# Animatronic ankylosaur, 5 m

## Who needs it and why
- Theme parks and dinosaur trails want a life-size armoured dinosaur that stands in one place, wakes when visitors approach, moves and roars.
- Visitors stand close, so no machinery or open joints may show.

## Movements
- Seven powered movements: body sway, body pitch, neck turn, nod, jaw, eyelids, tail.
- Body at least ±6° on both axes, neck turn ±25°, nod 45° in all, jaw 20°.
- The eyelids shut in under 0.4 s.
- The tail swings ±20° at 35°/s, and curves as it swings.

## Size and mass
- 5 m from snout to tail tip.
- Under 2.3 m high in every pose.
- Scenic base within 2.9 × 2.5 m. The tail stays within 2 m of the centre line.
- At most 450 kg, without the control cabinet, which stands apart.

## Loads and safety
- Survives a 300 N push on head, back or tail tip.
- A person may step on the base.
- Nothing drops when power fails or the stop button is pressed.

## Site
- Outdoors all year, with daily shows. Electrical parts to IP65.
- 220 V, 50 Hz, 2000 W at most.
- Lifted by a truck with forks 120 × 40 mm and 1800 mm long.
- Held to a concrete floor by M16 anchors.

## Service
- A fitter reaches every motor and plug without cutting the outer surface.

## Business
- 20 a year.
- A mid-priced product: cost matters, but a lifelike look comes first.

The designer's answer:

**Standing a 5 m animal on hidden steel**

The hard load is the 300 N push, because the animal is long. The body has to turn about a point near its middle, and the tail tip then lies about 3.18 m behind it. A push there gives 300 × 3.18 = 955 N·m. The dead weights help me. I allow 42 kg for neck and head, 1.3 m ahead, and 28 kg for the tail, 2.2 m behind. That is 536 against 604 N·m, so the body almost balances.

A single column under the belly would be the simplest support, but 340 mm of daylight under the belly would show it. I run four bent tubes, 48 × 3 mm, up through the legs to a chassis of two 40 × 80 × 4 mm rails. The left hind post is the worst, since its foot stands 0.89 m from the rail. With 250 kg on four posts and the push pressing down on the tail, it carries about 1.04 kN. Taken as a cantilever, that is 930 N·m on a section modulus of 4.49 cm³, or 207 MPa. The bolted foot takes part of that moment, but S235 would leave a thin margin here. All four posts are therefore of S355, which makes it 355 / 207 = 1.7.

Sway turns on a 50 mm post in two tapered roller bearings. It sees about 1020 N·m, or 83 MPa. Pitch turns on a 40 mm shaft in two pillow blocks, and the two axes cross 1100 mm above the floor. The spine is a 40 × 80 × 2 mm box in S355. At the pitch axis, the push, the tail's weight and the rear trunk add up to 1760 N·m, or about 190 MPa. A sideways push also bends it the weak way, at about 235, under its 355.

The base grid is 50 mm box on feet that leave 45 mm under it, so 40 mm forks pass with 5 mm to spare. Two notches, 160 mm wide, lie one each side of the centre of mass. A moulded rock covers the grid, and its own pillars reach the floor under a visitor's foot.

**Turning it with motors that fit inside**

Pneumatic cylinders are fast, but they need a compressor within the 2000 W and stop poorly at an angle between their ends. I choose AC servos with worm reducers.

Coupling a reducer straight to the sway axis fails. A 750 W servo gives 2.39 N·m, and through 100:1 at half efficiency that is 120 N·m. Starting the body (about 250 kg·m² to 10°/s in half a second) takes 87 N·m, and the stretched skins pull about 120 more. So each main axis has a 70 mm crank, a push rod and a longer lever. This multiplies the torque, least in mid-range and more toward the ends:

- Sway, lever 210 mm: 350 N·m against 207.
- Pitch, lever 280 mm: 470 N·m against about 280, with the imbalance.
- Neck turn, 400 W, 80:1, lever 120 mm: 87 N·m against about 65.
- Nod, lever 120 mm: 200 N·m. About 30 kg at 0.45 m needs 130 and the skins 45. Two springs give back up to about 30.
- Tail, 80:1, lever 140 mm: 190 N·m against about 80.

Pitch and nod would fall without power, so their motors have brakes. Sway, neck turn and tail have upright axes, and worm friction holds them.

The jaw's 13.5 mm crank works on a 60 mm lever, so a whole turn opens and shuts the mouth through about 26° and can't overdrive it. A 3 kg jaw at 0.2 m needs 6 N·m, and the drive gives 12. One small servo moves both eyelids through two links, 70° at 250°/s.

A stiff tail would swing like a plank. A second servo and reducer of the same size at the bend would hang over 9 kg on the tail, 640 mm out. Instead, a rod from the trunk crosses under the tail's spine to a 70 mm lever on the outer section, which then turns by about half the root's angle. A push on the tip loads this rod with 300 × 1.44 / 0.07 = 6.2 kN, and with about 6.7 kN at one end of the swing. An M12 threaded rod would buckle at 2.3 kN over its 648 mm, so I use a 16 mm bar, which holds about 15 kN.

**A hide that bends where the steel does**

A glass-fibre shell would need open gaps at every joint. Soft self-skinning foam gives way when pushed and takes plates, folds and scales. At 20 a year, carving each figure by hand would cost weeks and no two would match, so I mould the pieces from one master and let the pattern run across the seams. The foam stops short of each joint. Seven skins of stretch knit with silicone, 1.2 mm thick, bridge breast, nape, hips, tail root, tail bend and jaw. They are bonded at their edges and slide on the foam between. Horns, spikes and claws are separate foam pieces.

The skeleton needs no tooling at this volume: laser-cut plate, sawn box, bent tube and turned shafts, mostly welded. S355 goes where the push on back, head or tail passes through thin sections. Welding moves the legs, so the foot plates have 18 mm holes for M12 screws, which gives 3 mm each way. Motors, reducers, bearings, rod ends, switches and ferns are bought.

**Cables, building and reaching in**

The cables enter a connector under a lid in the rock, climb the left hind leg and hang in a loop at each pivot that they cross. Each main motor's leads run unbroken from the connector to its plugs. A junction box on the spine carries only 24 V, sound and earth.

The order is grid and rock, posts and chassis, sway post and yoke, trunk, neck, head and tail, each axis with its drive, then the harness. Nothing is welded on the figure once it carries soft foam. The tail root's foam slides on before the outer tail is pinned, and the rest waits until the frame has run. Then come skins and horns. For service, the belly hatch comes off with four M6 screws, the crown lifts off on hook-and-loop tape, and zips in the skins' folds, not in the model yet, are to open over the drives.

**Checking against the brief**

- Length: met, 5.0 m with the tail straight.
- Height: met, about 2.0 m with neck and body raised.
- Base: met, about 2.6 × 2.3 m.
- Tail sweep: met, about 1.6 m with sway and swing at their ends.
- Mass: met by estimate. The budget is 350 kg, and a sum of the pieces comes nearer 390. To be weighed.
- Angles: the joints give ±8°, ±30°, 55°, 25° and ±25°. How the skins fold at those ends is to be tested. With sway and pitch both at their ends, chest and right fore leg touch by a few millimetres. In some stooped corners the neck's foam presses into a fore leg, so the PLC must get limits that keep the show out of them. Whether the brief's angles stay clear is to be worked out.
- Speeds: met by the drives, 0.28 s to shut the eyelids and 40°/s for the tail.
- Push of 300 N: missed sideways at the tail tip. With the rod's share, the tail's root then sees 300 × (2.08 + 1.44 / 2) = 840 N·m. That puts 274 MPa of shear in the 25 mm keyed end of its C45 shaft, which yields; half that push still gives 137 before the keyway and the rod's side pull, so no safe push is shown. The shaft's end, key and lever hub must be sized anew for 840 N·m, which may call for larger pillow blocks. Elsewhere the sections above hold. A push on the beak's tip gives the 10 mm snout bow about 280 MPa, and one on the back's side as much in a 20 mm cross bar, of 355. Off-centre pushes and the hide's weight are still to be added to these sums. The tail rod's M12 screws, loaded 12 mm off their plates, are to be tested. Unclamped, they would see 6.7 × 12 = 80 N·m, or about 860 MPa, so they are of grade 12.9, which yields at 1080. So are those of the other main push rods, and the tail drive's needs it too. At one end of the swing its lever stands 28° off square, so it takes 840 / (0.14 × cos 28°) = 6.8 kN and gives its screws about 870 MPa. An M12 threaded rod of its 338 mm would buckle at 8.4 kN even when dead straight, which is too near, so this rod is a 16 mm bar as well. It holds about 18 kN, at which its M12 ends yield. The sway reducer sees 955 × 70 / 210 = 318 N·m standing still, against 120 when driving, and the tail's 840 × 70 / 140 = 420 against 96. On the tail reducer's 25 mm output shaft that puts 420 / 0.0125 = 33.6 kN on the key. In the 27 mm hub of the other cranks it would bear on 80 mm², at 420 MPa, and the hub yields at 355. The tail's crank therefore has the levers' 50 mm hub on a longer output shaft, which gives 149 mm² and 226 MPa. The sway's keeps the short hub, at 318. The static limits of all the reducers must be confirmed and the whole figure load-tested.
- Stepping on the base: not shown. 800 N on one pillar is 0.32 MPa, and the foam's crushing strength is to be confirmed. Between pillars, its bending must be calculated against 2 MPa, then tested.
- Power failure: met by brakes and worms for body, neck, jaw and tail. Only the light eyelids have no brake or worm. With its share of the link each weighs about 15 g, at most 20 mm from its pin, so the two pull with 2 × 0.015 × 9.81 × 0.02 = 0.006 N·m. That is a hundredth of their servo's 0.6, and its gears should hold it, which is to be tried with the power off.
- Supply: met. All five main drives at full torque and speed need about 820 W at their motors' shafts, and the rest takes about 200, which leaves ample room for losses.
- IP65: met for main motors, jaw motor, connector and junction box. The head's circuit board is bare and relies on the hide, so this is missed there. The board needs an IP65 box with glands; room and heat are to be checked. The eyelid servo and the loudspeaker have no stated IP class, which is to be confirmed.
- Forks: met on a flat floor only, with 5 mm to spare. They go in about 1.6 m, to the rock's far wall. Anchors: met, with 18 mm holes for M16.
- Service: met for connector, jaw and eyelids, under lid and crown. The main drives and junction box wait for the zips, which are still to be detailed.
- Hidden works: covered in the model; in motion, to be tested.
- Waking: by an infrared probe on the cabinet's PLC. Both stand outside this model; to be tested.
- Daily duty: to be tested, starting with a 24-hour run.
- Outdoors all year: most of the steel is painted or zinc-plated; how foam and skins stand sun and frost needs a weathering test.
- Cost: not costed; to be done before release. The large foam moulds are the main risk at 20 a year.

The model that follows still lacks the stronger end of the tail's shaft, the board's box and the zips. Next:
1. Work out all three: the shaft's end, key, lever hub and pillow blocks for 840 N·m, the box with its glands, its room in the head and its heat, and the zips over the drives and junction box.
2. Do the other sums, the PLC's limits, the costing, and the tests and confirmations named above, beginning with the reducers' static limits and the load test. Release waits for both steps.

design.py (build123d, millimetres) builds the pieces and their assembly, and ends with product, the parts list, where each made piece names the folder of its shop programs. Its other words: bodies: what moves as one, the first standing still; joins: how the copies of a body hold; joints: a tree, each at 0 in the pose drawn; loops: pins that close a linkage; couples: gears, screws, belts and cables; springs: their two ends; cables: drawn only; order: each copy with the way it comes from, and how far; show: about six seconds of the product at work; slings: cloth or cord fast to two bodies; yearly: how many are made in a year; spec: the ratings, loads, sizes and flows of such a product; drives: what moves each axis. Part 1 of 5:

FILE: design.py
"""Animatronic ankylosaur, 5 m: a welded steel skeleton with seven servo axes under a sculpted foam hide.

+x is the animal's left, +y points to the tail, z is up. The control cabinet stands apart and is left out.
"""
import math
import random
from bisect import bisect
from collections import defaultdict, namedtuple
from contextlib import contextmanager
from functools import cache
from itertools import accumulate, filterfalse, pairwise
from pathlib import Path
from tempfile import TemporaryDirectory

from build123d import *
from build123d import SkipClean


# ================================================================ axes
AXIS_Z = 1100                             # body pitch, neck pitch and the middle of both swing shafts
BODY_Y = 150                              # the sway axis stands here and crosses the pitch axis
TURN_Y, NECK_Y, TAIL_Y = -710, -830, 1250  # neck turn, neck pitch, tail swing
TAIL_SWUNG = 18
BEND_Y, BEND_Z, TAIL_BENT = 640, -92, 9   # the hinge between the tail's two sections, in the tail's frame, and its angle as drawn
HEAD_AT, HEAD_RAISED, HEAD_COCKED = (0, -1310, 1250), 10, 16
JAW_Z, JAW_OPEN = 20, 15                  # the jaw's axis in the head, and its opening as drawn
EYE_X, EYE_Y, EYE_Z, EYE_R, GAZE = 160, -22, 143, 22, 20
RANGES = {"body sway": (-8, 8), "body pitch": (-8, 8), "neck turn": (-30, 30), "neck pitch": (-25, 30),
          "jaw": (-JAW_OPEN, 25 - JAW_OPEN), "eyelids": (0, 70), "tail swing": (-25 - TAIL_SWUNG, 25 - TAIL_SWUNG)}
HEAD = Pos(*HEAD_AT) * Rot(-HEAD_RAISED, 0, 0) * Rot(0, HEAD_COCKED, 0)
JAW = HEAD * Pos(0, 0, JAW_Z) * Rot(JAW_OPEN, 0, 0)
TAIL = Pos(0, TAIL_Y, AXIS_Z) * Rot(0, 0, TAIL_SWUNG)
ROOT = TAIL * Rot(-10, 0, 0)              # its root droops
CLUB = TAIL * Pos(0, BEND_Y) * Rot(0, 0, TAIL_BENT) * Pos(0, -BEND_Y)   # the outer section; with the tail straight, its frame is the tail's

FAR = 3000                                # beyond the whole figure but the tail's end

# ================================================================ the hide
# The hide is flexible self-skinning foam (about 80 kPa at 40%), the rock rigid foam (2 MPa in bending), both of 150 kg/m3
# Over each joint lies skin, four-way stretch knit sealed with brushed silicone. It is trimmed by straight cuts
# The pebbled skin is a field of flat-sided scales
ROCK_TOP, RIM_Z, GLUE = 200, 1120, 0.04   # the soles; the trunk's widest line; the film of glue in a seam
SKIN, LAP, PEBBLE = 1.2, 50, 3            # the skin's thickness, how far it is bonded over the foam, the height of its scales
FEATHER = (0.82, 0.01)                    # the share of that thickness at its edge, and its rise a mm
COLLAR_END, CHEST_FRONT, ARMOUR_FRONT, ARMOUR_END = -925, -740, -656, 1190   # the foam's edges under the skin
SEAM_Z, ELBOW_Z = 1112, 520               # the breast's skin reaches from under the armour's roll to the folds of the elbows
HIP_SEAM, THIGH, THIGH_TOP = (525, 740, 1077), (-0.7, -0.2, 1), 1040   # on the left: a point on the upper edge of the thigh's skin, the direction across both its edges; the haunch's height
THIGH_SKINS = {"Left hind": ((-440, 320), (-FAR, 445), (-402, 0)), "Right hind": ((-680, 320), (-445, FAR), (-380, 0))}   # from that point: aft, across and up the thigh
APRON_Z = (1074, 1046)                    # over shoulders and hips the armour has aprons down to here, to which the skins are bonded
# Three tongues of the armour run forward under the nape's skin and carry it, clear of the neck in every pose
WING, TONGUE_OF_NAPE = (518, -846, (1176, 1330)), (80, -740)   # in the roll, to the first flank spike: inner face, front, heights; on top: half width, front
# Barrels, by rows along y: y, height of the widest line, half width, top, bottom, fullness (2 is an ellipse).
BACK = [(y, RIM_Z, w, top, 900, n) for y, w, top, n in (
    (-1215, 205, 1350, 2.25), (-1185, 240, 1380, 2.25), (-1120, 282, 1412, 2.25), (-1030, 334, 1430, 2.25), (-940, 358, 1424, 2.25), (-880, 400, 1446, 2.15), (-750, 500, 1490, 2.05),
    (-600, 574, 1526, 2.05), (-400, 644, 1558, 2.05), (-200, 682, 1576, 2.05), (0, 692, 1582, 2.05), (300, 678, 1570, 2.05), (600, 630, 1526, 2.05), (900, 544, 1464, 2.05),
    (1100, 436, 1420, 2.05), (1250, 316, 1376, 2.05), (1400, 180, 1312, 2.05))]
BELLY = [(y, RIM_Z, w, top, low, n) for y, w, top, low, n in (
    (-1310, 80, 1190, 1085, 2), (-1250, 166, 1250, 1012, 2), (-1195, 204, 1280, 945, 2), (-1120, 240, 1290, 872, 2), (-1020, 296, 1290, 784, 2.05), (-920, 352, 1290, 708, 2.15),
    (-840, 392, 1290, 660, 2.25), (-750, 445, 1290, 620, 2.3), (-600, 505, 1290, 588, 2.4), (-400, 585, 1290, 562, 2.55), (-200, 640, 1290, 542, 2.7), (0, 655, 1290, 540, 2.75),
    (300, 622, 1290, 585, 2.6), (600, 555, 1290, 665, 2.4), (900, 480, 1290, 745, 2.3), (1100, 396, 1290, 795, 2.2), (1250, 296, 1290, 836, 2.1), (1400, 170, 1260, 920, 2.1))]
# The crease under the armour's roll, from the side: y, z.
RIM = [(-1400, 1130), (-1230, 1120), (-1160, 1088), (-1075, 1098), (-985, 1066), (-905, 1085), (-830, 1128), (-690, 1122), (-550, 1142), (-380, 1122), (-200, 1128), (0, 1108),
       (200, 1122), (420, 1104), (630, 1114), (900, 1110), (1060, 1116), (1400, 1150)]
ROLL, LOBE = 46, 26                       # the roll's radius; how far a lobe stands out round the root of its spike
SWAGS = [(300, -1072, 1165, 56), (530, -690, 1184, 60), (622, -385, 1180, 64), (662, 5, 1176, 66), (632, 425, 1166, 62), (566, 770, 1156, 54), (440, 1050, 1162, 50)]   # lobes between the spikes: x, y, z, radius
PLATES_OF_BACK, PLATES_OF_CROWN = (104, 17), (39, 8)   # least distance from plate to plate, height
# The breast hangs in broad bands. Left of the middle, as under FOLDS: the creases between them, then the short ones across them.
BREAST = [((68, -930, 728), (1, -0.12, 0.18), 470, 20, 24), ((205, -910, 785), (1, 0.12, 0.62), 450, 24, 26), ((300, -930, 915), (0.75, 0.42, 1), 300, 20, 24),
          ((0, -985, 758), (0.1, 1, -0.7), 92, 8, 24), ((0, -870, 676), (-0.1, 1, -0.6), 92, 9, 24), ((0, -760, 624), (0, 1, -0.4), 98, 8, 24),
          ((136, -1000, 812), (0, 1, -0.7), 90, 7, 24), ((140, -905, 732), (0.2, 1, -0.7), 94, 9, 24), ((165, -785, 668), (0.1, 1, -0.5), 100, 9, 24),
          ((258, -925, 850), (0.2, 1, -0.8), 92, 7, 24), ((290, -815, 772), (0.2, 1, -0.8), 90, 8, 24)]
# Folds: a point on the crease, the direction across it, how far it runs each way, its depth and half width.
FOLDS = [((0, -895, 1430), (0, 1, 0.05), 470, 34, 26), ((0, -1110, 865), (0, 1, 0), 400, 15, 20),
         ((590, -560, ELBOW_Z), (0, 0, 1), 420, 20, 13), ((620, -680, 572), (-0.3, -0.1, 1), 330, 15, 12), ((640, -640, 632), (-0.15, -0.3, 1), 350, 16, 12),
         ((520, -740, 668), (-0.45, -0.1, 1), 300, 14, 12), ((620, -660, 748), (-0.3, -0.25, 1), 300, 11, 12), ((430, -800, 770), (-0.6, -0.1, 1), 200, 8, 12),
         ((640, -790, 420), (0.25, 1, 0.35), 240, 8, 14),
         ((-520, -460, ELBOW_Z), (0, 0, 1), 420, 20, 13), ((-470, -600, 580), (0.25, -0.1, 1), 330, 15, 12), ((-520, -620, 640), (0.1, -0.3, 1), 350, 16, 12),
         ((-480, -660, 705), (0.35, -0.1, 1), 300, 13, 12), ((-540, -660, 775), (0.3, -0.25, 1), 280, 10, 12), ((-560, -715, 430), (-0.1, 1, 0.35), 240, 8, 14),
         ((720, 560, 688), THIGH, 480, 24, 17), ((700, 470, 810), (-1.45, -0.36, 1), 300, 20, 17), ((800, 480, 615), (-1, -0.11, 1), 290, 24, 17),
         ((885, 560, 590), (-1.7, -0.29, 1), 260, 12, 16), ((977, 680, 506), (-1.13, -0.07, 1), 270, 28, 20), ((1040, 800, 418), (-0.6, -0.1, 1), 200, 20, 18),
         ((-600, 400, 600), (-THIGH[0], *THIGH[1:]), 480, 24, 20), ((-640, 380, 750), (1, -0.4, 1), 300, 20, 20), ((-760, 470, 490), (0.6, -0.5, 1), 250, 24, 22)]
HORN_ROOM = ((375, -690, 1405), 150, 34)  # the shoulders dip where the brow horns pass: middle, reach, depth
# Rooms inside trunk, neck and head: y, half width, top, bottom, and the fullness below where it is not 2.2
TRUNK_ROOM = [(-940, 370, 1412, 702, 2.15), (-750, 425, 1465, 650, 2.3), (-600, 475, 1501, 620, 2.4), (-300, 583, 1544, 582, 2.6), (-30, 623, 1557, 572, 2.7),
              (270, 595, 1547, 611, 2.6), (560, 533, 1508, 686, 2.4), (790, 478, 1463, 748, 2.3), (1060, 386, 1404, 817), (1200, 304, 1376, 848), (1290, 252, 1360, 866)]
NECK_ROOM = [(-720, 345, 1395, 735), (-830, 336, 1392, 735, 2), (-940, 314, 1385, 775, 1.85), (-1075, 228, 1384, 890, 2), (-1200, 162, 1335, 1000), (-1262, 112, 1305, 1070)]
HEAD_ROOM = [(-250, 95, 160, -50), (-140, 143, 226, -100), (-40, 162, 232, -136), (62, 168, 214, -160), (150, 160, 192, -165), (260, 150, 180, -160)]
# The belly is open round each post, so that the trunk can sway and pitch: ahead of and behind the flanks, and outside the breast
FLANK_Y, BREAST_X, RUMP_Y = (-330, 600), 290, 1020
# The head, in its own frame. Limbs and ridges are chains of balls: x, y, z, radius.
SKULL = [(-322, 80, 78, 132, 50, 2.8), (-290, 72, 112, 176, 20, 3.2), (-240, 58, 140, 224, -40, 3.2), (-185, 40, 158, 262, -112, 3.1), (-120, 25, 174, 286, -140, 3),
         (-40, 15, 190, 278, -172, 2.9), (60, 15, 203, 250, -195, 2.8), (130, 20, 196, 226, -198, 2.6), (190, 25, 150, 190, -160, 2.4)]
BROW = [[(74, -302, 134, 20), (88, -258, 174, 29), (108, -204, 212, 31)], [(106, -268, 124, 20), (124, -222, 138, 30), (136, -186, 128, 30), (134, -180, 176, 30)],
        [(124, -166, 230, 34), (142, -116, 244, 38), (158, -122, 200, 32)], [(152, -68, 244, 39), (174, -10, 230, 42), (182, -40, 208, 30)],
        [(180, 42, 218, 40), (182, 88, 196, 40), (190, 100, 130, 28), (190, 96, 70, 18)]]   # its five knuckles
JOWL, ORBIT = [(138, 5, 85, 72), (118, -95, 45, 58)], (205, -36, 140, 36)
CROWN_SEAM = [(-400, 132), (-325, 126), (-290, 110), (-245, 98), (-190, 90), (-160, 104), (-138, 158), (-40, 176), (45, 170), (72, 130), (80, 60), (300, 60)]   # y, z
UNDER_CROWN = [*CROWN_SEAM, (300, -FAR), (-400, -FAR)]
BEAK = [(0, -322, 92, 33), (48, -316, 88, 32), (90, -292, 77, 28), (118, -254, 70, 21), (133, -218, 66, 15), (140, -190, 62, 9)]   # from its middle to the left
BEAK_SEAM = [*CROWN_SEAM[:4], (-174, 60), (-226, 40), (-400, 20)]   # y, z: it runs out in the cheek
# The lower jaw, in its own frame.
CHIN = [(-364, 22, 66, 60, 0, 2.6), (-348, 22, 102, 80, -26, 2.5), (-310, 22, 127, 100, -52, 2.4), (-260, 22, 141, 120, -70, 2.4), (-200, 24, 150, 120, -90, 2.5), (-110, 24, 150, 100, -122, 2.5)]
GAPE = [(-238, 21, 30), (-284, 15, 38), (-380, 5, 50)]   # the open mouth from the side, in the head: y, z, radius
CHEEK_R, LOWER_LIP, JAW_FLOOR, JAW_PLAY = 228, 31, (84, -125, -26), 6   # the cheeks' edge round the jaw's axis; the lip's plane; half width, end and top of the jaw's floor; its play under the skin
JAW_SKIN = (-256, 30), (-FAR, LOWER_LIP - 5)   # y and z in the jaw: one skin runs from the chin over both cheeks
# Lining and palate are bowls. The lining's wall is turned about the jaw's axis, and closes over the palate at the back of the mouth:
# how far front, widest place and back lie from the axis, half width, and the heights of the widest line, the bottom and the brim.
MOUTH, PALATE = (356, 232, 177, 126, 35, -26, 68), (336, 240, 187, 107, 26, 56, 8)
MOUTH_CORNER, LIP_WIDE, GULLET = (-230, 62), 16, 76   # y, z in the jaw: the middle of the round corner; the arch in the palate over the tongue's root
TONGUE = [(0, -286, 36, 40, 10, 12, 2.3), (0, -266, 32, 52, 14, 19, 2.3), (0, -242, 18, 56, 20, 25, 2.3), (0, -222, 2, 52, 21, 21, 2.3), (0, -206, -9, 40, 14, 14, 2.3)]
LINING, TOOTH_Z, TOOTH_D = 5, 25, 8
TEETH = [(118, -240), (118, -252), (117, -264)]
# The tail, from its axis: y, z, radius
TAIL_ROOT, TAIL_HANDLE = [(0, 10, 236), (130, -4, 214), (330, -46, 174), (500, -88, 146), (560, -104, 134), (BEND_Y, -104, 139)], [(BEND_Y, -104, 140), (920, -132, 117), (1230, -62, 101), (1480, 28, 92)]
TAIL_CLUB, CLUB_WIDER = [(1560, 60, 100), (1690, 110, 146), (1830, 163, 156), (1950, 208, 134)], 1.28
TAIL_SPIKES = (400, *range(720, 1400, 160))   # y of each ring of spikes
TAIL_WALL, SADDLE = 28, 40                # a saddle of foam lies against the face of each former
TAIL_CUFF, SLEEVE_FRONT, SLEEVE_END, BEND_SKIN, BEND_BALL = 260, 50, 530, (470, BEND_Y - 26), 141   # where the root's skin and foam end; the skin over the bend, and the ball that it holds to
# Each leg: its limbs, each with its stretch along x, y and z; the middle of its foot; its claws' tips (x, y); the three bends of its post; the top of the hollow in its heel.
POST_Y, POST_Z = (-580, 780), 935         # where the posts meet the chassis
LEGS = {
    "Left fore": dict(
        upper=([(400, -625, 965, 208), (436, -628, 866, 234), (510, -602, 731, 202), (578, -568, 610, 181), (603, -545, 510, 174)], (1, 1, 1)),
        lower=([(620, -520, 400, 176), (620, -640, 386, 176), (620, -790, 330, 142), (630, -890, 284, 134)], (1, 1, 0.83)),
        foot=(620, -830), claws=[(452, -1066), (521, -1160), (674, -1145), (806, -1072)], parting=[(618, -900, 280), (615, -510, 410), (450, POST_Y[0], POST_Z)]),
    "Right fore": dict(
        upper=([(-392, -570, 970, 195), (-420, -545, 872, 210), (-478, -495, 737, 190), (-515, -465, 610, 176), (-522, -456, 510, 170)], (1, 1, 1)),
        lower=([(-520, -450, 405, 172), (-538, -570, 400, 168), (-562, -712, 343, 138), (-580, -800, 296, 124)], (1, 1, 0.85)),
        foot=(-570, -730), claws=[(-410, -965), (-548, -1040), (-676, -1062), (-780, -975)], parting=[(-580, -830, 280), (-522, -460, 410), (-450, POST_Y[0], POST_Z)]),
    "Left hind": dict(
        upper=([(480, 740, 920, 255), (550, 722, 860, 275), (668, 655, 690, 240), (765, 610, 520, 196)], (0.78, 1, 1)),
        lower=([(775, 610, 468, 162), (868, 775, 478, 176), (955, 935, 482, 146), (1005, 935, 370, 152), (1040, 915, 275, 178)], (1, 1, 1)),
        foot=(1035, 920), claws=[(825, 735), (905, 655), (1030, 630), (1165, 665)], parting=[(1030, 900, 330), (800, 640, 490), (435, POST_Y[1], POST_Z)], heel=(915, 945, 530)),
    "Right hind": dict(
        upper=([(-470, 730, 920, 255), (-520, 670, 860, 272), (-575, 510, 690, 232), (-610, 370, 520, 190)], (0.78, 1, 1)),
        lower=([(-612, 360, 470, 152), (-640, 510, 490, 153), (-665, 630, 485, 133), (-675, 595, 370, 138), (-680, 555, 270, 162)], (1, 1, 1)),
        foot=(-680, 550), claws=[(-475, 375), (-555, 285), (-685, 255), (-812, 290)], parting=[(-675, 560, 280), (-615, 400, 490), (-455, POST_Y[1], POST_Z)], heel=(-650, 690, 520))}
TOE, NAIL = [(260, 92, 52), (160, 60, 55), (72, 28, 54)], (60, 43, 64)   # a toe: how far behind the claw's tip, height, radius; a claw: length, half width, height
WIRED_LEG, HARNESS_D, HARNESS_OFF = "Left hind", 40, 45   # the cables run up beside this post
SHIN_CORE = (-200, 182, 15), (110, 182, 15), 30, 22   # the shin of that leg is cored from its inner side: ends in the leg's frame, diameters
# Each leg's foam fills its shoulder or thigh up to these lines, and stands so far clear of the trunk's foam; the skin slides on it
LEG_WALL, HEEL_WALL, SWAY_ROOM = 42, 22, 132
SHOULDER, HAUNCH = [(-1250, 700), (-838, 740), (-836, 890), (-700, 925), (-560, 960), (-200, 960)], [(100, 985), (600, 985), (720, 935), (880, 935), (915, 740), (1200, 600)]   # y, z
# Warts of the left side, by a point near each and its height; the tenth is the elbow's point.
WARTS = [(587, -732, 1033, 9), (630, -713, 985, 11), (662, -645, 960, 12), (660, -560, 960, 12), (672, -563, 860, 11), (635, -760, 930, 8), (640, -460, 900, 12), (717, -691, 611, 9),
         (700, -720, 490, 10), (786, -545, 470, 28), (660, 600, 1020, 16), (720, 760, 960, 18), (700, 500, 860, 16), (790, 650, 840, 18), (700, 920, 900, 16), (863, 569, 743, 17),
         (630, -190, 1010, 22), (600, -150, 850, 30), (650, -30, 960, 36), (590, 40, 790, 22), (640, 130, 1030, 24), (600, 210, 900, 34), (610, 320, 1000, 22)]
# The rock's outline on the floor
ROCK = [(-765, -860), (-685, -1020), (-514, -1035), (-353, -1111), (-119, -1163), (98, -1100), (215, -1114), (407, -1093), (469, -1151), (577, -1181), (725, -1115),
        (781, -1019), (824, -815), (829, -489), (846, -289), (818, 2), (863, 316), (998, 463), (1160, 613), (1180, 783), (1225, 1050), (1120, 1225), (880, 1270),
        (520, 1130), (40, 1060), (-400, 1040), (-740, 980), (-880, 620), (-870, 260), (-760, 0), (-740, -400), (-770, -650)]
ROCK_WIDEST, ROCK_WALL, ROCK_CEILING, CABLE_Y, STEM_D = 115, 30, 178, 1040, 12
# The rock's lid, by the middle of its narrow side and its width and length, and the plugs over the floor anchors (least diameter, height) lie in a taper
ROCK_LID, LID_TAPER, PLUG = ((720, 930, ROCK_CEILING), 190, 260), 30, (50, 30)
# The belly's hatch is screwed to the keels by two straps
HATCH_X, HATCH_Y, HATCH_VENTS, VENT_D = 220, (-260, 340), [(x, y) for x in (-60, 60) for y in (-40, 60)], 36
HATCH_DRAFT = 3                           # its ends lean, so that the moulds of the flanks shut on a slope there
STRAP, STRAP_Y, STRAP_SCREW_X = (400, 30, 4), (-215, 190), 180
# Horny pieces: length, radius at the root, how far the tip curves aside, fullness, flutes.
HORNS = {"Long spike": (335, 52, 22, 0.75, 12), "Flank spike": (205, 51, 20, 0.72, 12), "Neck spike": (165, 42, 17, 0.72, 10), "Hip spike": (140, 41, 15, 0.56, 9),
         "Back spike": (88, 47, 10, 0.62, 11), "Small spike": (62, 35, 8, 0.6, 9), "Brow horn": (225, 84, -30, 0.55, 15), "Cheek horn": (172, 78, 10, 0.74, 15),
         "Cheek stud": (74, 40, 6, 0.68, 10)}
TANG = 40                                 # the brow horns are let into the head so far
# Those of the left side: kind, middle of the root, tip.
FLANK_SPIKES = [("Flank spike", (546, -815, 1194), (710, -783, 1073)), ("Flank spike", (640, -545, 1200), (800, -555, 1070)),
                ("Long spike", (730, -190, 1185), (950, -45, 975)), ("Long spike", (730, 205, 1180), (950, 245, 935)),
                ("Flank spike", (670, 635, 1155), (820, 670, 1015)), ("Flank spike", (595, 905, 1150), (770, 955, 1055))]
NAPE_KNOBS = [((230, -795, 1446), (236, -798, 1514)), ((378, -795, 1353), (429, -797, 1401))]   # these two are formed in the skin, and give with it
BACK_SPIKES = [("Back spike", (255, -520, 1525), (270, -510, 1615)),
               ("Back spike", (225, -205, 1575), (240, -200, 1660)), ("Back spike", (240, 45, 1575), (255, 50, 1665)),
               ("Back spike", (270, 260, 1560), (285, 285, 1645)), ("Back spike", (205, 610, 1525), (215, 645, 1605)),
               ("Hip spike", (330, 620, 1490), (390, 660, 1610)), ("Small spike", (180, 1085, 1420), (190, 1110, 1480)),
               ("Back spike", (500, -560, 1380), (545, -555, 1455)),
               ("Back spike", (555, -250, 1415), (590, -240, 1495)), ("Back spike", (555, 95, 1430), (590, 120, 1510)),
               ("Back spike", (560, 300, 1410), (600, 320, 1490)), ("Back spike", (500, 645, 1390), (540, 670, 1465)),
               ("Back spike", (440, 890, 1360), (480, 915, 1435)), ("Hip spike", (460, 990, 1300), (555, 1045, 1390))]
NECK_SPIKES = [("Neck spike", (308, -1168, 1156), (420, -1143, 1042)), ("Neck spike", (366, -982, 1139), (470, -1004, 1011)),
               ("Small spike", (155, -998, 1406), (165, -984, 1466)), ("Small spike", (303, -995, 1283), (349, -992, 1325))]
HEAD_HORNS = [("Brow horn", (159, 128, 166), (306, 279, 250)), ("Cheek horn", (185, 15, -35), (340, 20, -105)),
              ("Cheek stud", (165, -155, -20), (235, -165, -40))]
# Artificial ferns: fronds, their length and width, pairs of leaflets, least and most rise in degrees.
FERNS = {"Sword fern": (8, 335, 108, 18, 27, 70), "Lace fern": (11, 285, 128, 14, 30, 80), "Small fern": (7, 165, 80, 10, 28, 66)}
FERN_SPOTS = [("Sword fern", 220, -880, 20), ("Lace fern", -190, -960, 0), ("Small fern", 90, -1060, 0), ("Lace fern", 130, -400, 0), ("Sword fern", -70, -640, 310),
              ("Sword fern", 700, -15, 0), ("Lace fern", 440, 300, 350), ("Lace fern", 820, 295, 40), ("Small fern", 995, 520, 290), ("Lace fern", 5, 30, 0),
              ("Sword fern", -400, -20, 0), ("Lace fern", 320, -150, 200), ("Lace fern", 330, 800, 0), ("Small fern", 818, -700, 0, 45)]   # kind, x, y, turn, lean

# ================================================================ the skeleton
UP, DOWN, LEFT, RIGHT, AFT, AHEAD = (0, 0, 1), (0, 0, -1), (1, 0, 0), (-1, 0, 0), (0, 1, 0), (0, -1, 0)
BELOW = (Align.CENTER, Align.CENTER, Align.MIN)
PLATE, PLAY = 8, 0.2                      # the usual plate; what a cut hole has over the shaft welded into it
# Box sections: width, height, wall, corner radius.
RAIL, HEAVY, FRAME, GRID, BEAM, LIGHT = (40, 80, 4, 6), (40, 80, 3, 4), (40, 80, 2, 4), (50, 50, 2, 4), (40, 40, 2, 3), (20, 20, 1.5, 2)
# Metric fasteners by size: pitch, clearance hole, socket head's diameter, nut across flats, washer's bore, diameter and thickness.
METRIC = {3: (0.5, 3.4, 5.5, 5.5, 3.2, 7, 0.5), 4: (0.7, 4.5, 7, 7, 4.3, 9, 0.8), 5: (0.8, 5.5, 8.5, 8, 5.3, 10, 1), 6: (1, 6.6, 10, 10, 6.4, 12, 1.6),
          8: (1.25, 9, 13, 13, 8.4, 16, 1.6), 10: (1.5, 11, 16, 16, 10.5, 20, 2), 12: (1.75, 13.5, 18, 18, 13, 24, 2.5)}
THICK_WASHER = (13, 30, 6)                # DIN 7349, over the slots of the pillow blocks and the wide holes of the foot plates
CLEAR, WASHER = {m: row[1] for m, row in METRIC.items()}, {m: row[6] for m, row in METRIC.items()}
# Pillow blocks UCP by bore: centre height, length, bolt spacing, width, foot, ring's diameter and width; the insert's diameter, width and short side.
Pillow = namedtuple("Pillow", "high long bolts wide foot ring ring_wide insert insert_wide short")
PILLOWS = {30: Pillow(42.9, 165, 121, 48, 17, 80, 30, 42, 38.1, 15.9), 40: Pillow(49.2, 184, 137, 54, 18, 98, 34, 53, 49.2, 19)}
# Worm reducers NMRV by centre distance: half height, reach on the worm's side, depth, input face, bolt circle, pilot; their servo's watts.
Reducer = namedtuple("Reducer", "half reach deep face circle pilot watts")
REDUCERS = {63: Reducer(72, 102, 103, 95, 95, 80, 750), 50: Reducer(60, 84, 85, 80, 85, 70, 400)}
# AC servos by watts: flange, pilot, bolt circle, screw, shaft's diameter and length, body's length.
Servo = namedtuple("Servo", "flange pilot circle screw shaft shaft_long long")
SERVOS, BRAKE_LONG = {750: Servo(80, 70, 90, 6, 19, 35, 145), 400: Servo(60, 50, 70, 5, 14, 30, 120)}, 35
# Female rod ends by thread: ball's width and diameter, eye's width and diameter, length from the centre, shank; how far the rod is screwed in.
RodEnd = namedtuple("RodEnd", "ball_wide ball eye_wide eye long shank screwed")
ROD_ENDS = {12: RodEnd(16, 22.2, 12, 32, 50, 18, 18), 6: RodEnd(9, 12.7, 6.75, 20, 30, 11, 9), 3: RodEnd(6, 8, 4.5, 12, 21, 6.5, 6)}
OUTPUT_D, KEY, KEY_LONG, CRANK_R, CRANK_Z, CRANK_T = 25, (8, 7, 4), 45, 70, 20, 12   # key: width, height, depth in the shaft (DIN 6885)
HUB_D, HUB_Z = (48, 44), 5                # the hub of a crank or lever: its shoulder and the arm's seat; where it begins
CRANK_HUB, LEVER_HUB = CRANK_Z + CRANK_T - HUB_Z, 50   # long enough that their keys bear 190 MPa at most at the drives' peak
SPACER = (12.2, 18, 4)                    # under each large rod end, so that its jam nut clears the arm
ROD_GAP = WASHER | {12: SPACER[2]}
SWITCH_R, SWITCH_LONG = 84, 50            # the home switch senses the crank's tip
KEYWAY_TO, RUNNING, PRESS = OUTPUT_D / 2 + 3.3, 0.02, 0.05   # the keyway in a hub; the play of a sliding fit; the interference of a press fit
LEVER_Z, LEVER_T = CRANK_Z + CRANK_T + 2 * ROD_GAP[12] + ROD_ENDS[12].ball_wide, 10   # a lever plate on the far side of the rod end
# Base and chassis.
# The grid stands on feet, so that a truck's forks pass under it through two notches in the rock's right side, one each side of the centre of mass.
FORK_Y, FORK_WIDE, FORK_HIGH = (-330, 250), 160, 45
GRID_X, GRID_Y, GRID_H, GRID_CROSS_Y = 600, (-960, 925), FORK_HIGH + GRID[1], (-760, 100, 900)
PAD, PAD_T, FOOT_T, PAD_BOLTS, FOOT_HOLE, POST_D, POST_WALL, POST_BEND = 140, 15, 10, 100, 18, 48, 3, 120
ANCHORS, ANCHOR_OUT = [(x, GRID_CROSS_Y[k] + GRID[0] / 2) for x in (300, -300) for k in (0, 2)], 50   # at feet of the cross members, where a drill reaches between the legs
# Pillars of the rock stand on the floor, so that a person can step on it.
PILLAR_D = (56, 76)
PILLARS = [(x, y) for x in range(-400, 401, 200) for y in (-940, -450, -210, 370, 630)] + [(790, 400), (790, 620), (1000, 620), (920, 1020), (590, 1040), (-730, 770), (-730, 370)]
RAIL_X, RAIL_Y, TIE_Y = 125, (POST_Y[0] - 35, POST_Y[1] + 35), (-480, POST_Y[1])
SHELF, SHELF_T, SHELF_HOLES, LUG_T, EARTH_STUD = (200, 120), 6, 170, 4, (85, -42)
CONNECTOR_GLANDS = (-44, 124)             # the ends of the base connector: its housing's gland, and that of its hood
# Body joints.
YOKE_TOP = AXIS_Z - PILLOWS[40].high
YOKE_Z, YOKE_HALF, PITCH_X = YOKE_TOP - LEVER_T, (150, 95), 120
DECK_Z = YOKE_Z - LEVER_Z
TAPER = (50, 90, 21.75, 20, 17)           # bearing 30210: bore, diameter, width, cone's width, cup's width
NILOS_T = 0.3                             # the sealing ring on the back of each cone
HOUSING_D, HOUSING_LONG, HOUSING_FLANGE, HOUSING_CIRCLE, HOUSING_UP = 110, 120, (144, 12), 126, 28
POST_HEAD, POST_CIRCLE, POST_PILOT, LOCK_NUT = (100, 14), 76, 30, (70, 11)
SPINE_Z, BAR_Z = AXIS_Z + 85, AXIS_Z + 135
BULKHEAD, SWING_HALF = (180, 250), 80
SPINE_Y = (TURN_Y + PILLOWS[30].high + PLATE, TAIL_Y - PILLOWS[30].high - PLATE)
SWING_PLATE_Z = AXIS_Z + 116              # the drive plates of neck turn and tail
WEB_LONG, WEB_Z = TURN_Y - NECK_Y - PILLOWS[30].high - PLATE, 35
RIBS, RIB_D, RIB_WALL, RIB_BEND = TRUNK_ROOM[2:9], 16, 1.5, 100
RIB_DROPS = (0, 3, 3, 3, 3, 0, 3)         # sixteenths of a round by which each rib reaches under the armour's rim
KEEL_X, KEEL = 240, [(-660, 678), (-165, 592), (120, 607), (415, 678), (590, 737)]   # y, z: on each side it ties the ribs' ends and carries the chest
# Neck, head and tail.
NECK_X, NECK_RISE, HOOPS, STAY_WIDE, STAY_T = 68, 20, NECK_ROOM[2:4], 30, 6
MAST = (TURN_Y - WEB_LONG - PLATE + 2, AXIS_Z + 160)
SPRING_PIN, SPRING_EYE, SPRING_X = (10, 68), (NECK_Y - 325, AXIS_Z + 185), 22
# Each spring pulls 10 to 110 N over the neck's range; its hooks then bend at 540 MPa at most, a third of the wire's strength.
SPRING_D, SPRING_WIRE, SPRING_COILS, SPRING_FREE, SPRING_GROOVE = 32, 3.2, 70, 280, (8, 4)
SHEET, HEAD_MIDDLE, FLANGE_Y, HEAD_FLANGE, HEAD_BOLTS = 3, 40, 70, 130, 96
SKULL_X, SKULL_FRONT, SKULL_TOP, SNOUT_Y, SNOUT_Z, BOW_D = 75, -170, 100, -305, 81, 10
BOW_R = SKULL_X + BOW_D / 2
GROMMET, NECK_WAY, SIDE_WAY = (22, 30, 36, 2.5), (0, -40), (42, 55)   # bore, groove, lips and their thickness; where the cables pass the skull's back and sides
JAW_PIN, JAW_BUSH, JAW_HUB = 12, (16, 12, 20, 2), 22   # bush: diameter, length, flange, its thickness
# The jaw's crank can run right round: a whole turn opens and shuts the mouth. Its flag passes a home switch as the mouth shuts.
JAW_MOTOR, JAW_MOTOR_HOLES, JAW_CRANK_R, JAW_CRANK_Z, JAW_CRANK_HUB = (-120, 50), [(x, y) for x in (-14, 28) for y in (-14, 14)], 13.5, 10, 12
JAW_FLAG_R, JAW_FLAG_AT = 34, -70
JAW_ARM_T, JAW_ARM_LONG, JAW_ARM_Z = 5, 272, -36
JAW_ARM_X = SKULL_X - (JAW_CRANK_Z + PLATE + 2 * WASHER[6] + ROD_ENDS[6].ball_wide + JAW_ARM_T / 2)
LID_T, LID_LEVER, LID_LEVER_AT, LID_EDGE, LID_BACK, LID_FACE = 2, 18, -70, 35, 120, EYE_R + 6   # angles from the eye's axis upward
LID_SERVO_Z, HORN_R, HORN_AT, HORN_FACE, SERVO_HOLES = 128, 14, 45, LID_FACE + 4, (-14, 34)
BRACKET_HOLES = [(x, y) for x in (-55, 55) for y in (-24, 20)]
BOARD, BOARD_T, BOARD_CORNER, BOARD_HOLES, BOARD_AT, STANDOFF = (80, 56), 1.6, 3, (72, 48), (-52, 62), 8
BOARD_PLUGS = {"J1": (21, 12), "J2": (34, -9.25), "J3": (-1, 14), "J4": (11, -9.25), "J5": (-29, -4), "J6": (34, 8)}   # supply, signals, jaw motor, its signals, lid servo, jaw switch
GLANDS, GLAND_Y, GLAND_Z = (-45, -15, 15, 45), 66, 30
TAIL_FLANGE, TAIL_BOLTS, TAIL_D, TAIL_TUBE_WALL, TAIL_BEND = 140, 110, POST_D, POST_WALL, 200
# The tail's outer section hangs in a fork. A rod from the trunk crosses under the spine to its lever, and bends it by half of the root's swing.
BEND_PIN, BEND_BUSH, BEND_HUB, FORK_HALF, FORK_LONG, KNUCKLE_WIDE = 16, (22, 20, 28, 3), 36, 60, 48, 60
LINK_ANCHOR, LINK_LEVER, LINK_Z = 35, 70, -BULKHEAD[1] / 2 - CRANK_T   # the rod's pins beside the two axes; the underside of their plates
BEND_ROD_D, BEND_ROD_END, BEND_ROD_THREAD, BEND_ROD_EDGE = 16, 34, 30, 1.2   # the rod's bar; how far each end is turned down, and threaded; its chamfers
TAIL_PATH = [(0, WEB_LONG + 2 * PLATE, 0), (0, 170, 0), (0, 520, BEND_Z), (0, BEND_Y - FORK_LONG - LEVER_T, BEND_Z)]
CLUB_PATH = [(0, BEND_Y + FORK_LONG + LEVER_T, BEND_Z), (0, 760, BEND_Z), (0, 960, -140), (0, 1840, 170)]
FORMERS = [(330, 284, 276), (830, 190, 186), (1230, 134, 130), (1760, 318, 236)]   # y, width, height
LINK_WAY = (18, -106, 60)                 # the rod's way through the root's former: place and diameter


def at(origin, z=UP, x=None):
    """The place with this origin and these axes."""
    return Plane(origin, x_dir=x, z_dir=z).location


def spot(place, point=(0, 0, 0)):
    return (place * Pos(*point)).position


def way(place, direction=UP):
    return spot(place, direction) - place.position


def polar(radius, angle, z=0):
    return Vector(radius * math.cos(math.radians(angle)), radius * math.sin(math.radians(angle)), z)


def square(across):
    """Four places at the corners of a square."""
    return [(x * across / 2, y * across / 2) for x, y in ((1, 1), (-1, 1), (-1, -1), (1, -1))]


def diagonals(circle):
    return square(circle / math.sqrt(2))


class Linkage:
    """Crank, rod and lever in the frame of their drive, whose z is the output shaft. In the middle of the range crank and
    lever stand square to the rod, on the given side; as drawn, the lever is turned from there."""

    def __init__(self, frame, axis, lever, side, turned=0, crank=CRANK_R):
        self.frame, self.lever = frame, lever
        self.pivot = Vector(*tuple(spot(frame.inverse(), axis))[:2])
        span = self.pivot.length
        self.rod = math.sqrt(span ** 2 - (lever - crank) ** 2)
        self.lever_at = math.degrees(math.atan2(-self.pivot.Y, -self.pivot.X) + side * math.acos((lever - crank) / span)) + turned
        self.lever_pin = self.pivot + polar(lever, self.lever_at)
        reach = self.lever_pin.length
        self.crank_at = math.degrees(math.atan2(self.lever_pin.Y, self.lever_pin.X) - side * math.acos((reach ** 2 + crank ** 2 - self.rod ** 2) / (2 * reach * crank)))
        self.crank_pin = polar(crank, self.crank_at)

    def pin_in(self, place):
        """The lever's pin in the plane of a plate."""
        return tuple(spot(place.inverse() * self.frame, self.lever_pin))[:2]


NECK = Pos(0, NECK_Y, AXIS_Z) * Rot(90 - NECK_RISE, 0, 0)   # z along the neck's beam, y up from it
NECK_DRIVE = (160, 124)                   # the neck's own reducer rides so far along the beam, and under it
LINKS = {"Sway": Linkage(at((0, -230, DECK_Z), UP, RIGHT), (0, BODY_Y, 0), 210, 1),
         "Pitch": Linkage(at((-HEAVY[0] / 2 - LEVER_T - LEVER_Z, BODY_Y + 270, AXIS_Z + 210), LEFT, AHEAD), (0, BODY_Y, AXIS_Z), 280, 1),
         "Turn": Linkage(at((112, -420, SWING_PLATE_Z), UP, RIGHT), (0, TURN_Y, 0), 120, -1),
         "Nod": Linkage(NECK * at((-BEAM[0] / 2 - PLATE, -NECK_DRIVE[1], NECK_DRIVE[0]), LEFT, UP), (0, NECK_Y, AXIS_Z), 120, 1),
         "Tail": Linkage(at((-130, 930, SWING_PLATE_Z), UP, LEFT), (0, TAIL_Y, 0), 140, -1, TAIL_SWUNG),
         "Jaw": Linkage(HEAD * at((SKULL_X, *JAW_MOTOR), RIGHT, AFT), spot(JAW), 60, 1, 12 - JAW_OPEN, JAW_CRANK_R)}
# Main drives: reducer, its ratio, brake, whether it is turned over, the home switch's place, the angle to which the motor's plugs are turned.
DRIVES = {"Sway": (63, 100, False, True, (-SWITCH_R, 0), 180), "Pitch": (63, 100, True, False, (0, -SWITCH_R), 0), "Turn": (50, 80, False, True, (-SWITCH_R, 0), 270),
          "Nod": (63, 100, True, True, (0, SWITCH_R), 270), "Tail": (63, 80, False, True, (-SWITCH_R, 0), 270)}


# ================================================================ sculpting
def less(a, b):
    return a[0] - b[0], a[1] - b[1], a[2] - b[2]


def dot(a, b):
    return a[0] * b[0] + a[1] * b[1] + a[2] * b[2]


def cross(a, b):
    return a[1] * b[2] - a[2] * b[1], a[2] * b[0] - a[0] * b[2], a[0] * b[1] - a[1] * b[0]


def unit(a):
    long = math.hypot(*a) or 1
    return a[0] / long, a[1] / long, a[2] / long


def along(p, way, far):
    return p[0] + way[0] * far, p[1] + way[1] * far, p[2] + way[2] * far


def height_at(line, y):
    """Of a line of points (y, z)."""
    k = min(max(bisect(line, (y,)), 1), len(line) - 1)
    (a, low), (b, high) = line[k - 1], line[k]
    return low + (high - low) * (y - a) / (b - a)


def depth(p, limits):
    """How far a point lies within these limits."""
    (x, y, z), ((a, b), (c, d), (e, f)) = p, limits
    return min(x - a, b - x, y - c, d - y, z - e, f - z)


def seen_from(frame):
    """Gives a point's coordinates in this frame."""
    origin, axes = tuple(frame.position), [tuple(way(frame, axis)) for axis in (LEFT, AFT, UP)]
    return lambda *p: [dot(q, axis) for q in [less(p, origin)] for axis in axes]


def oval(angle, wide, above, below, n):
    """A point of a section: across, up."""
    c, s = math.cos(math.radians(angle)), math.sin(math.radians(angle))
    full = (abs(c) ** n + abs(s) ** n) ** (-1 / n)
    return full * wide * c, full * (above if s > 0 else below) * s


class Form:
    """The smooth body through rows. axis keeps all sections square to one direction; ends closes it with domes of these depths."""

    def __init__(self, rows, axis=None, side=(1, 0, 0), ends=(0, 0)):
        rows = [tuple(r) for r in rows]
        for way, depth in zip((1, -1), ends):
            if depth:
                first, second = rows[::way][:2]
                out = Vector(axis) * -way if axis else (Vector(first[:3]) - Vector(second[:3])).normalized()
                dome = [(*(Vector(first[:3]) + out * depth * math.cos(a)), *(v * math.sin(a) for v in first[3:6]), first[6]) for a in (0.25, 0.5, 0.82, 1.2)]
                rows = (dome + rows[::way])[::way]
        self.rows, self.axis, self.side = rows, axis, side
        self.steps = [math.hypot(math.dist(a[:3], b[:3]), max(abs(u - v) for u, v in zip(a[3:6], b[3:6]))) for a, b in zip(rows, rows[1:])]
        self.run = [0, *accumulate(self.steps)]
        self.length = self.run[-1]
        rates = [[(v - u) / h for u, v in zip(a, b)] for a, b, h in zip(rows, rows[1:], self.steps)]
        self.slopes = [rates[0], *([2 * p * q / (p + q) if p * q > 0 else 0 for p, q in zip(a, b)] for a, b in zip(rates, rates[1:])), rates[-1]]

    def row(self, share):
        k = min(max(bisect(self.run, share * self.length) - 1, 0), len(self.steps) - 1)
        t, h = (share * self.length - self.run[k]) / self.steps[k], self.steps[k]
        return [(1 + 2 * t) * (1 - t) ** 2 * a + t * (1 - t) ** 2 * h * p + t * t * (3 - 2 * t) * b + t * t * (t - 1) * h * q
                for a, b, p, q in zip(self.rows[k], self.rows[k + 1], self.slopes[k], self.slopes[k + 1])]

    def plain(self, share, angle):
        row = self.row(share)
        ahead = self.axis or unit(less(self.row(min(share + 0.12, 1)), self.row(max(share - 0.12, 0))))
        across = unit(less(self.side, [dot(self.side, ahead) * v for v in ahead]))
        up = cross(across, ahead)
        up = up if up[2] > up[1] / 2 else less((0, 0, 0), up)
        a, b = oval(angle, *row[3:])
        return [p + a * u + b * v for p, u, v in zip(row, across, up)]

    def __call__(self, share, angle, lift=0):
        """The point at a share of its length and an angle round it (0 at its left side, 90 on top), lifted off its surface."""
        p = self.plain(share, angle)
        if lift:
            normal = unit(cross(less(self.plain(share + 0.002, angle), p), less(self.plain(share, angle + 0.5), p)))
            outward = math.copysign(1, dot(normal, less(p, self.row(0.5 + (share - 0.5) * 0.9))))
            p = [v + outward * lift * m for v, m in zip(p, normal)]
        return tuple(round(v, 2) for v in p)


# A form in clay is a function that says how far a point (x, y, z) lies outside it.
def blend(a, b, fillet):
    """Two forms as one, with a fillet of this width between them."""
    near = fillet - abs(a - b)
    return min(a, b) - (near * near / fillet / 4 if near > 0 else 0)


def common(a, b, edge):
    """What two forms share, with its edge rounded over this width."""
    return -blend(-a, -b, edge)


def limb(balls, stretch=(1, 1, 1)):
    """The form that a ball sweeps along a chain of places (x, y, z, radius)."""
    u, v, w = stretch
    balls = [(x / u, y / v, z / w, r) for x, y, z, r in balls]
    spans = [(*a, *less(b, a), b[3] - a[3], math.dist(a[:3], b[:3]) ** 2 or 1) for a, b in zip(balls, balls[1:] or balls)]

    def outside(x, y, z):
        x, y, z, least = x / u, y / v, z / w, FAR
        for a, b, c, r, dx, dy, dz, dr, long in spans:
            t = ((x - a) * dx + (y - b) * dy + (z - c) * dz + r * dr) / long
            t = 0 if t < 0 else 1 if t > 1 else t
            far = math.hypot(x - a - t * dx, y - b - t * dy, z - c - t * dz) - r - t * dr
            least = far if far < least else least
        return least
    return outside


def lofted(rows, less_by=0):
    """A barrel's rows as a smooth loft."""
    return Form([(0, y, mid, wide - less_by, top - mid - less_by, mid - low - less_by, n) for y, mid, wide, top, low, n in rows], AFT)


def barrel(rows, edge=30):
    """The form of a barrel, its ends rounded."""
    loft, first, last = lofted(rows), rows[0][0], rows[-1][0]
    fine = [loft.row(k / 400) for k in range(401)]
    columns = [[(row[1], row[j]) for row in fine] for j in range(2, 7)]
    table = [[height_at(column, y) for column in columns] for y in range(first, last + 2)]

    def outside(x, y, z):
        k = min(max(round(y), first), last) - first
        (mid, wide, up, down, n), after = table[k], table[k + 1]
        high, rise = (up, after[2] - up + after[0] - mid) if z > mid else (down, after[3] - down - after[0] + mid)
        across, upright = abs(x / wide) ** n + 1e-9, abs((z - mid) / high) ** n
        size = (across + upright) ** (1 / n)
        slope = (across * (after[1] - wide) + upright * rise) / (across + upright)
        radius = (across * wide + upright * high) / (across + upright)
        return common((size - 1) * radius / math.hypot(1, slope), max(first - y, y - last), edge)
    return outside

class Clay:
    """The surface of a form as a net of small facets, into which folds, plates and scales are worked. grain(x, y, z) is a facet's size there."""

    def __init__(self, form, box, step, grain):
        self.form, self.grain, self.points, self.facets = form, grain, [], {}
        self.block_out(box, step)
        self.smooth()
        for _ in range(3):
            self.smooth()
            self.even_out()
        self.smooth()
        self.smooth()

    def block_out(self, box, step):
        """The form in cubes, no two of which meet at an edge or a corner alone."""
        cubes, numbers = set(), {}
        for i in range(box[0][0] // step, box[0][1] // step):
            for j in range(box[1][0] // step, box[1][1] // step):
                k = box[2][0] // step
                while k * step < box[2][1]:
                    far = self.form(i * step, j * step, k * step)
                    stride = min(max(int(0.7 * abs(far) / step), 1), 6)
                    cubes.update((i, j, k + n) for n in range(stride) if far < 0)
                    k += stride
        ways = [(LEFT, AFT, UP), (AFT, UP, LEFT), (UP, LEFT, AFT), (RIGHT, UP, AFT), (AHEAD, LEFT, UP), (DOWN, AFT, LEFT)]
        while True:
            sides = {(cube, out): [along(along(along(cube, out, 0.5), u, a), v, b) for a, b in square(1)] for cube in sorted(cubes) for out, u, v in ways if along(cube, out, 1) not in cubes}
            rings, gaps = defaultdict(list), set()
            for side, corners in sides.items():
                for k in range(4):
                    rings[corners[k - 1]].append((corners[k - 2], corners[k], side))
            for ring in rings.values():
                onward, corner, seen = {a: b for a, b, _ in ring}, ring[0][0], set()
                while corner not in seen:
                    seen.add(corner)
                    corner = onward[corner]
                if len(seen) < len(ring):
                    gaps.add(min((along(*side, 1) for *_, side in ring), key=lambda cube: self.form(*(v * step for v in cube))))
            if not gaps:
                break
            cubes |= gaps
        for corners in sides.values():
            a, b, c, d = (numbers.setdefault(corner, len(numbers)) for corner in corners)
            self.facets |= {(a, b, c): None, (a, c, d): None}
        self.points = [along((0, 0, 0), corner, step) for corner in numbers]

    def facing(self, a, b, c):
        (x, y, z), (i, j, k), (u, v, w) = self.points[a], self.points[b], self.points[c]
        return (j - y) * (w - z) - (k - z) * (v - y), (k - z) * (u - x) - (i - x) * (w - z), (i - x) * (v - y) - (j - y) * (u - x)

    def rings(self, facets=None):
        """For each corner, its neighbours: each leads to the next."""
        rings = defaultdict(dict)
        for a, b, c in facets or self.facets:
            rings[a][b], rings[b][c], rings[c][a] = c, a, b
        return rings

    def round_about(self, corners):
        return list(filterfalse(set(corners).isdisjoint, self.facets))

    def normals(self):
        sums = defaultdict(lambda: (0, 0, 0))
        for facet in self.facets:
            facing = self.facing(*facet)
            for corner in facet:
                sums[corner] = along(sums[corner], facing, 1)
        return {corner: unit(total) for corner, total in sums.items()}

    def smooth(self):
        """Draws each corner toward the middle of its neighbours, and back on to the form."""
        points, normals = self.points[:], self.normals()
        for corner, ring in self.rings().items():
            middle = [sum(v) / (len(ring) + 1) for v in zip(points[corner], *[points[k] for k in ring])]
            most = 0.6 * math.dist(middle, points[min(ring)])
            self.points[corner] = along(middle, normals[corner], -min(max(self.form(*middle), -most), most))

    def divide(self, cuts):
        """Puts a new corner on each of these edges; gives their numbers."""
        middles = {}
        for (a, b), point in cuts.items():
            middles[a, b] = middles[b, a] = len(self.points)
            self.points.append(point)
        left = self.round_about({a for a, _ in cuts})
        for a, b, c in left:
            self.facets.pop((a, b, c), None)
            turns = [turn for turn in ((a, b, c), (b, c, a), (c, a, b)) if turn[:2] in middles]
            if turns:
                a, b, c = max(turns, key=lambda turn: math.dist(self.points[turn[0]], self.points[turn[1]]))
                left += [(a, middles[a, b], c), (middles[a, b], b, c)]
            else:
                self.facets[a, b, c] = None
        return set(middles.values())

    def may_move(self, corner, ring, to, but=()):
        """Whether no facet round a corner would tip over or shrink away."""
        for a, b in ring.items():
            if a not in but and b not in but:
                old, new = self.facing(corner, a, b), cross(less(self.points[a], to), less(self.points[b], to))
                if dot(old, new) < max(0.25 * dot(old, old), 0.7 * math.hypot(*old) * math.hypot(*new)):
                    return False
        return True

    def even_out(self):
        """Halves long edges, closes short ones, and turns those between two blunt corners."""
        points = self.points
        grain = [self.grain(*p) for p in points]
        self.divide({(a, b): along(points[a], less(points[b], points[a]), 0.5) for a, ring in self.rings().items() for b in ring
                     if a < b and math.dist(points[a], points[b]) > 0.69 * (grain[a] + grain[b])})
        grain += [self.grain(*p) for p in points[len(grain):]]
        rings = self.rings()

        def relace(old, new):
            for a, b, c in old:
                del rings[a][b], rings[b][c], rings[c][a]
            for a, b, c in new:
                rings[a][b], rings[b][c], rings[c][a] = c, a, b

        for a, ring in rings.items():
            b = min(ring, key=lambda k: math.dist(points[a], points[k]))
            shared, middle = ring.keys() & rings[b].keys(), along(points[a], less(points[b], points[a]), 0.5)
            if (math.dist(points[a], points[b]) < 0.36 * (grain[a] + grain[b]) and len(shared) == 2 and all(len(rings[k]) > 3 for k in shared)
                    and self.may_move(a, ring, middle, [b]) and self.may_move(b, rings[b], middle, [a])):
                points[b] = middle
                relace([(a, *pair) for pair in ring.items()], [(b, *pair) for pair in ring.items() if b not in pair])
        for a, ring in rings.items():
            for b in [k for k in ring if k > a]:
                c, d = ring[b], rings[b][a]
                if (d not in rings[c] and math.dist(points[c], points[d]) < 1.2 * math.dist(points[a], points[b])
                        and sum(dot(unit(less(points[a], points[k])), unit(less(points[b], points[k]))) for k in (c, d)) < 0):
                    relace([(a, b, c), (b, a, d)], [(a, d, c), (b, c, d)])
        numbers = {old: new for new, old in enumerate(k for k in rings if rings[k])}
        self.points = [points[k] for k in numbers]
        self.facets = {(numbers[a], numbers[b], numbers[c]): None for a, ring in rings.items() for b, c in ring.items() if a < b and a < c}

    def score(self, crossings, rings):
        """Runs a line of edges over the net, which crosses these edges at such shares of their length; gives its corners."""
        points, on_line, cuts = self.points[:], set(), {}
        for (a, b), share in sorted(crossings.items(), key=lambda crossing: -abs(crossing[1] - 0.5)):
            if a not in on_line and b not in on_line:
                point, corner = along(points[a], less(points[b], points[a]), min(max(share, 0.001), 0.999)), b if share > 0.5 else a
                if abs(share - 0.5) > 0.14 and self.may_move(corner, rings[corner], point):
                    self.points[corner] = point
                    on_line.add(corner)
                elif abs(share - 0.5) > 0.3:
                    on_line.add(corner)
                else:
                    cuts[a, b] = point
        return on_line | self.divide({edge: point for edge, point in cuts.items() if on_line.isdisjoint(edge)})

    def score_level(self, levels):
        """Scores the line on which these values at the corners pass through zero."""
        rings = self.rings(self.round_about(levels))
        return self.score({(a, b): low / (low - levels[b]) for a, low in levels.items() if low < 0 for b in rings[a] if levels.get(b, -1) >= 0}, rings)

    def lift(self, heights):
        normals = self.normals()
        for corner, high in heights.items():
            self.points[corner] = along(self.points[corner], normals[corner], high)

    def fold(self, folds, where):
        """Presses in creases, which fade toward their ends; where(fold, point) says where each may run."""
        def levels(fold):
            return {k: dot(less(p, fold[0]), unit(fold[1])) for k, p in enumerate(self.points) if math.dist(p, fold[0]) < fold[2] and where(fold, p)}

        depths = defaultdict(float)
        for fold in folds:
            self.score_level(levels(fold))
        for fold in folds:
            middle, _, reach, deep, wide = fold
            for k, off in levels(fold).items():
                depths[k] = min(depths[k], -deep * math.exp(-abs(off) / wide) * (1 - (math.dist(self.points[k], middle) / reach) ** 3))
        self.lift(depths)

    def scatter(self, where, apart, given=()):
        """Points at least so far apart, wherever where(point) is over one half."""
        spots, points = list(given), [p for p in self.points if where(*p) > 0.5]
        random.Random(apart).shuffle(points)
        for p in points:
            if all(math.dist(p, q) > apart for q in spots):
                spots.append(p)
        return spots

    def plate(self, where, middles, high, shoulder, tilt=0.0):
        """Raises a cushioned plate round each middle, with grooves between them; where(point) gives the share of their height."""
        rings, dice, points = self.rings(), random.Random(len(middles)), self.points
        plates = {m: (high * dice.uniform(0.7, 1.25), [dice.uniform(-tilt, tilt) for _ in range(3)]) for m in middles}
        near = {k: sorted(middles, key=lambda m: math.dist(m, p))[:4] for k, p in enumerate(points) if where(*p) > 0}

        def inside(p, own, other):
            return (math.dist(p, other) ** 2 - math.dist(p, own) ** 2) / 2 / math.dist(own, other)

        crossings = {(a, b): (u := inside(points[a], own, near[b][0])) / (u + inside(points[b], near[b][0], own) + 1e-9)
                     for a, (own, *_) in near.items() for b in rings[a] if a < b and b in near and near[b][0] != own}
        grooves, rings, heights = self.score(crossings, rings), self.rings(), {}
        for k, (own, *others) in near.items():
            if k not in grooves:
                off, other = min((inside(points[k], own, m), m) for m in others)
                brink = along(points[k], unit(less(other, own)), (off - 2 * shoulder) / 2)
                if not grooves.isdisjoint(rings[k]) and off > 2 * shoulder and abs(self.form(*brink)) < 3 and self.may_move(k, rings[k], brink):
                    points[k] = brink
                heights[k] = where(*points[k]) * (plates[own][0] + dot(less(points[k], own), plates[own][1])) * (1 - math.exp(-off / shoulder))
        self.lift(heights)

    def pebble(self, high, warts=()):
        """Raises scales that touch each other, and the knobs of the warts."""
        rings, heights = self.rings(), {}
        for corner, ring in rings.items():
            if heights.keys().isdisjoint(ring):
                heights[corner] = min(high(*self.points[corner]), 0.2 * min(math.dist(self.points[corner], self.points[k]) for k in ring))
        self.lift(heights)
        knobs = {min(rings, key=lambda k: math.dist(self.points[k], near)): tall for *near, tall in warts}
        self.divide({(a, b): along(self.points[a], less(self.points[b], self.points[a]), 0.6) for a in knobs for b in rings[a] if b not in knobs})
        rings, normals = self.rings(), self.normals()
        for top, tall in knobs.items():
            for k in (top, *rings[top]):
                self.points[k] = along(self.points[k], normals[top], tall * (1 if k == top else 0.75))

    def ease(self):
        """Opens the creases that have closed on themselves."""
        for _ in range(3):
            rings, normals = self.rings(), {(f[k - 1], f[k]): normal for f in self.facets for normal in [unit(self.facing(*f))] for k in range(3)}
            for corner in sorted({k for (a, b), normal in normals.items() if dot(normal, normals[b, a]) < -0.7 for k in (a, rings[a][b])}):
                self.points[corner] = tuple(sum(v) / len(v) for v in zip(*[self.points[corner]] * 6, *(self.points[k] for k in rings[corner])))

    def skin(self, frame, limits):
        """The facets of a skin that is stretched over the surface and trimmed at these limits, in their frame."""
        local, corners, top = seen_from(frame), defaultdict(list), {}
        under = [tuple(local(*p)) for p in self.points]
        facets = self.round_about(k for k, p in enumerate(under) if depth(p, limits) > -20)
        for facet in self.round_about({k for facet in facets for k in facet}):
            for k in range(3):
                a, b = (unit(less(under[facet[j]], under[facet[k]])) for j in (k - 2, k - 1))
                corners[facet[k]].append((unit(cross(a, b)), math.acos(dot(a, b))))
        for k, sides in corners.items():
            out = unit([sum(normal[j] * angle for normal, angle in sides) for j in range(3)])
            flatness = max(min(dot(out, normal) for normal, _ in sides), 0.75)   # silicone gathers in creases and on points, and is feathered at the edge
            top[k] = along(under[k], out, 2 * SKIN / (1 + flatness) * min(FEATHER[0] + depth(under[k], limits) * FEATHER[1], 1))
        faces = []
        for facet in facets:
            cell = {tuple(top[k] for k in facet): True, tuple(under[k] for k in facet[::-1]): True}
            if any(depth(under[k], limits) < 2 * SKIN for k in facet):
                for a, b in round_the(facet):
                    wall = (under[a], under[b], top[b], top[a]) if a < b else (under[b], top[b], top[a], under[a])
                    cell |= {wall[:3]: False, (*wall[2:], wall[0]): False}
                for axis, (low, high) in enumerate(limits):
                    cell = trimmed(trimmed(cell, axis, 1, low), axis, -1, high)
            faces += [face for face, shows in cell.items() if shows]
        return max(patches(faces), key=len)

    def carve(self, blank, seed):
        """What is left of a blank when all that stands beyond the foam's surface is cut away; seed lies near the piece's face."""
        points, box = self.points, blank.bounding_box()
        limits = list(zip(box.min, box.max))
        facets = self.round_about(k for k, p in enumerate(points) if depth(p, limits) > -28)
        first = min(facets, key=lambda facet: math.dist(points[facet[0]], seed))
        inside = along([sum(v) / 3 for v in zip(*(points[k] for k in first))], unit(self.facing(*first)), -1)
        surface = sheet([points[k] for k in facet] for facet in next(patch for patch in patches(facets) if first in patch))
        return next(solid for part in blank.split(surface, Keep.ALL) for solid in part.solids() if solid.is_inside(inside))


def round_the(face):
    """Its edges."""
    return zip(face, face[1:] + face[:1])


def trimmed(cell, axis, side, limit):
    """What lies over (1) or under (-1) a limit, of a small solid; each of its faces says whether it shows."""
    left = {}
    for face, shows in cell.items():
        loop = []
        for a, b in round_the(face):
            loop += [a] * (side * (a[axis] - limit) > 0)
            if (a[axis] - limit) * (b[axis] - limit) < 0:
                a, b = sorted((a, b))
                loop.append(along(a, less(b, a), (limit - a[axis]) / (b[axis] - a[axis])))
        left |= {tuple(loop): shows} if loop else {}
    edges = [edge for face in left for edge in round_the(face)]
    rim = {b: a for a, b in edges if (b, a) not in edges}
    while rim:
        loop = [next(iter(rim))]
        while loop[-1] in rim:
            loop.append(rim.pop(loop[-1]))
        left[tuple(loop[1:])] = True
    return left


def patches(facets):
    """The facets that hang together."""
    free = {edge: facet for facet in facets for edge in round_the(facet)}
    while free:
        patch = [next(iter(free.values()))]
        for facet in patch:
            patch += [free[b, a] for a, b in round_the(facet) if free.pop((a, b), None) and (b, a) in free]
        yield dict.fromkeys(patch)
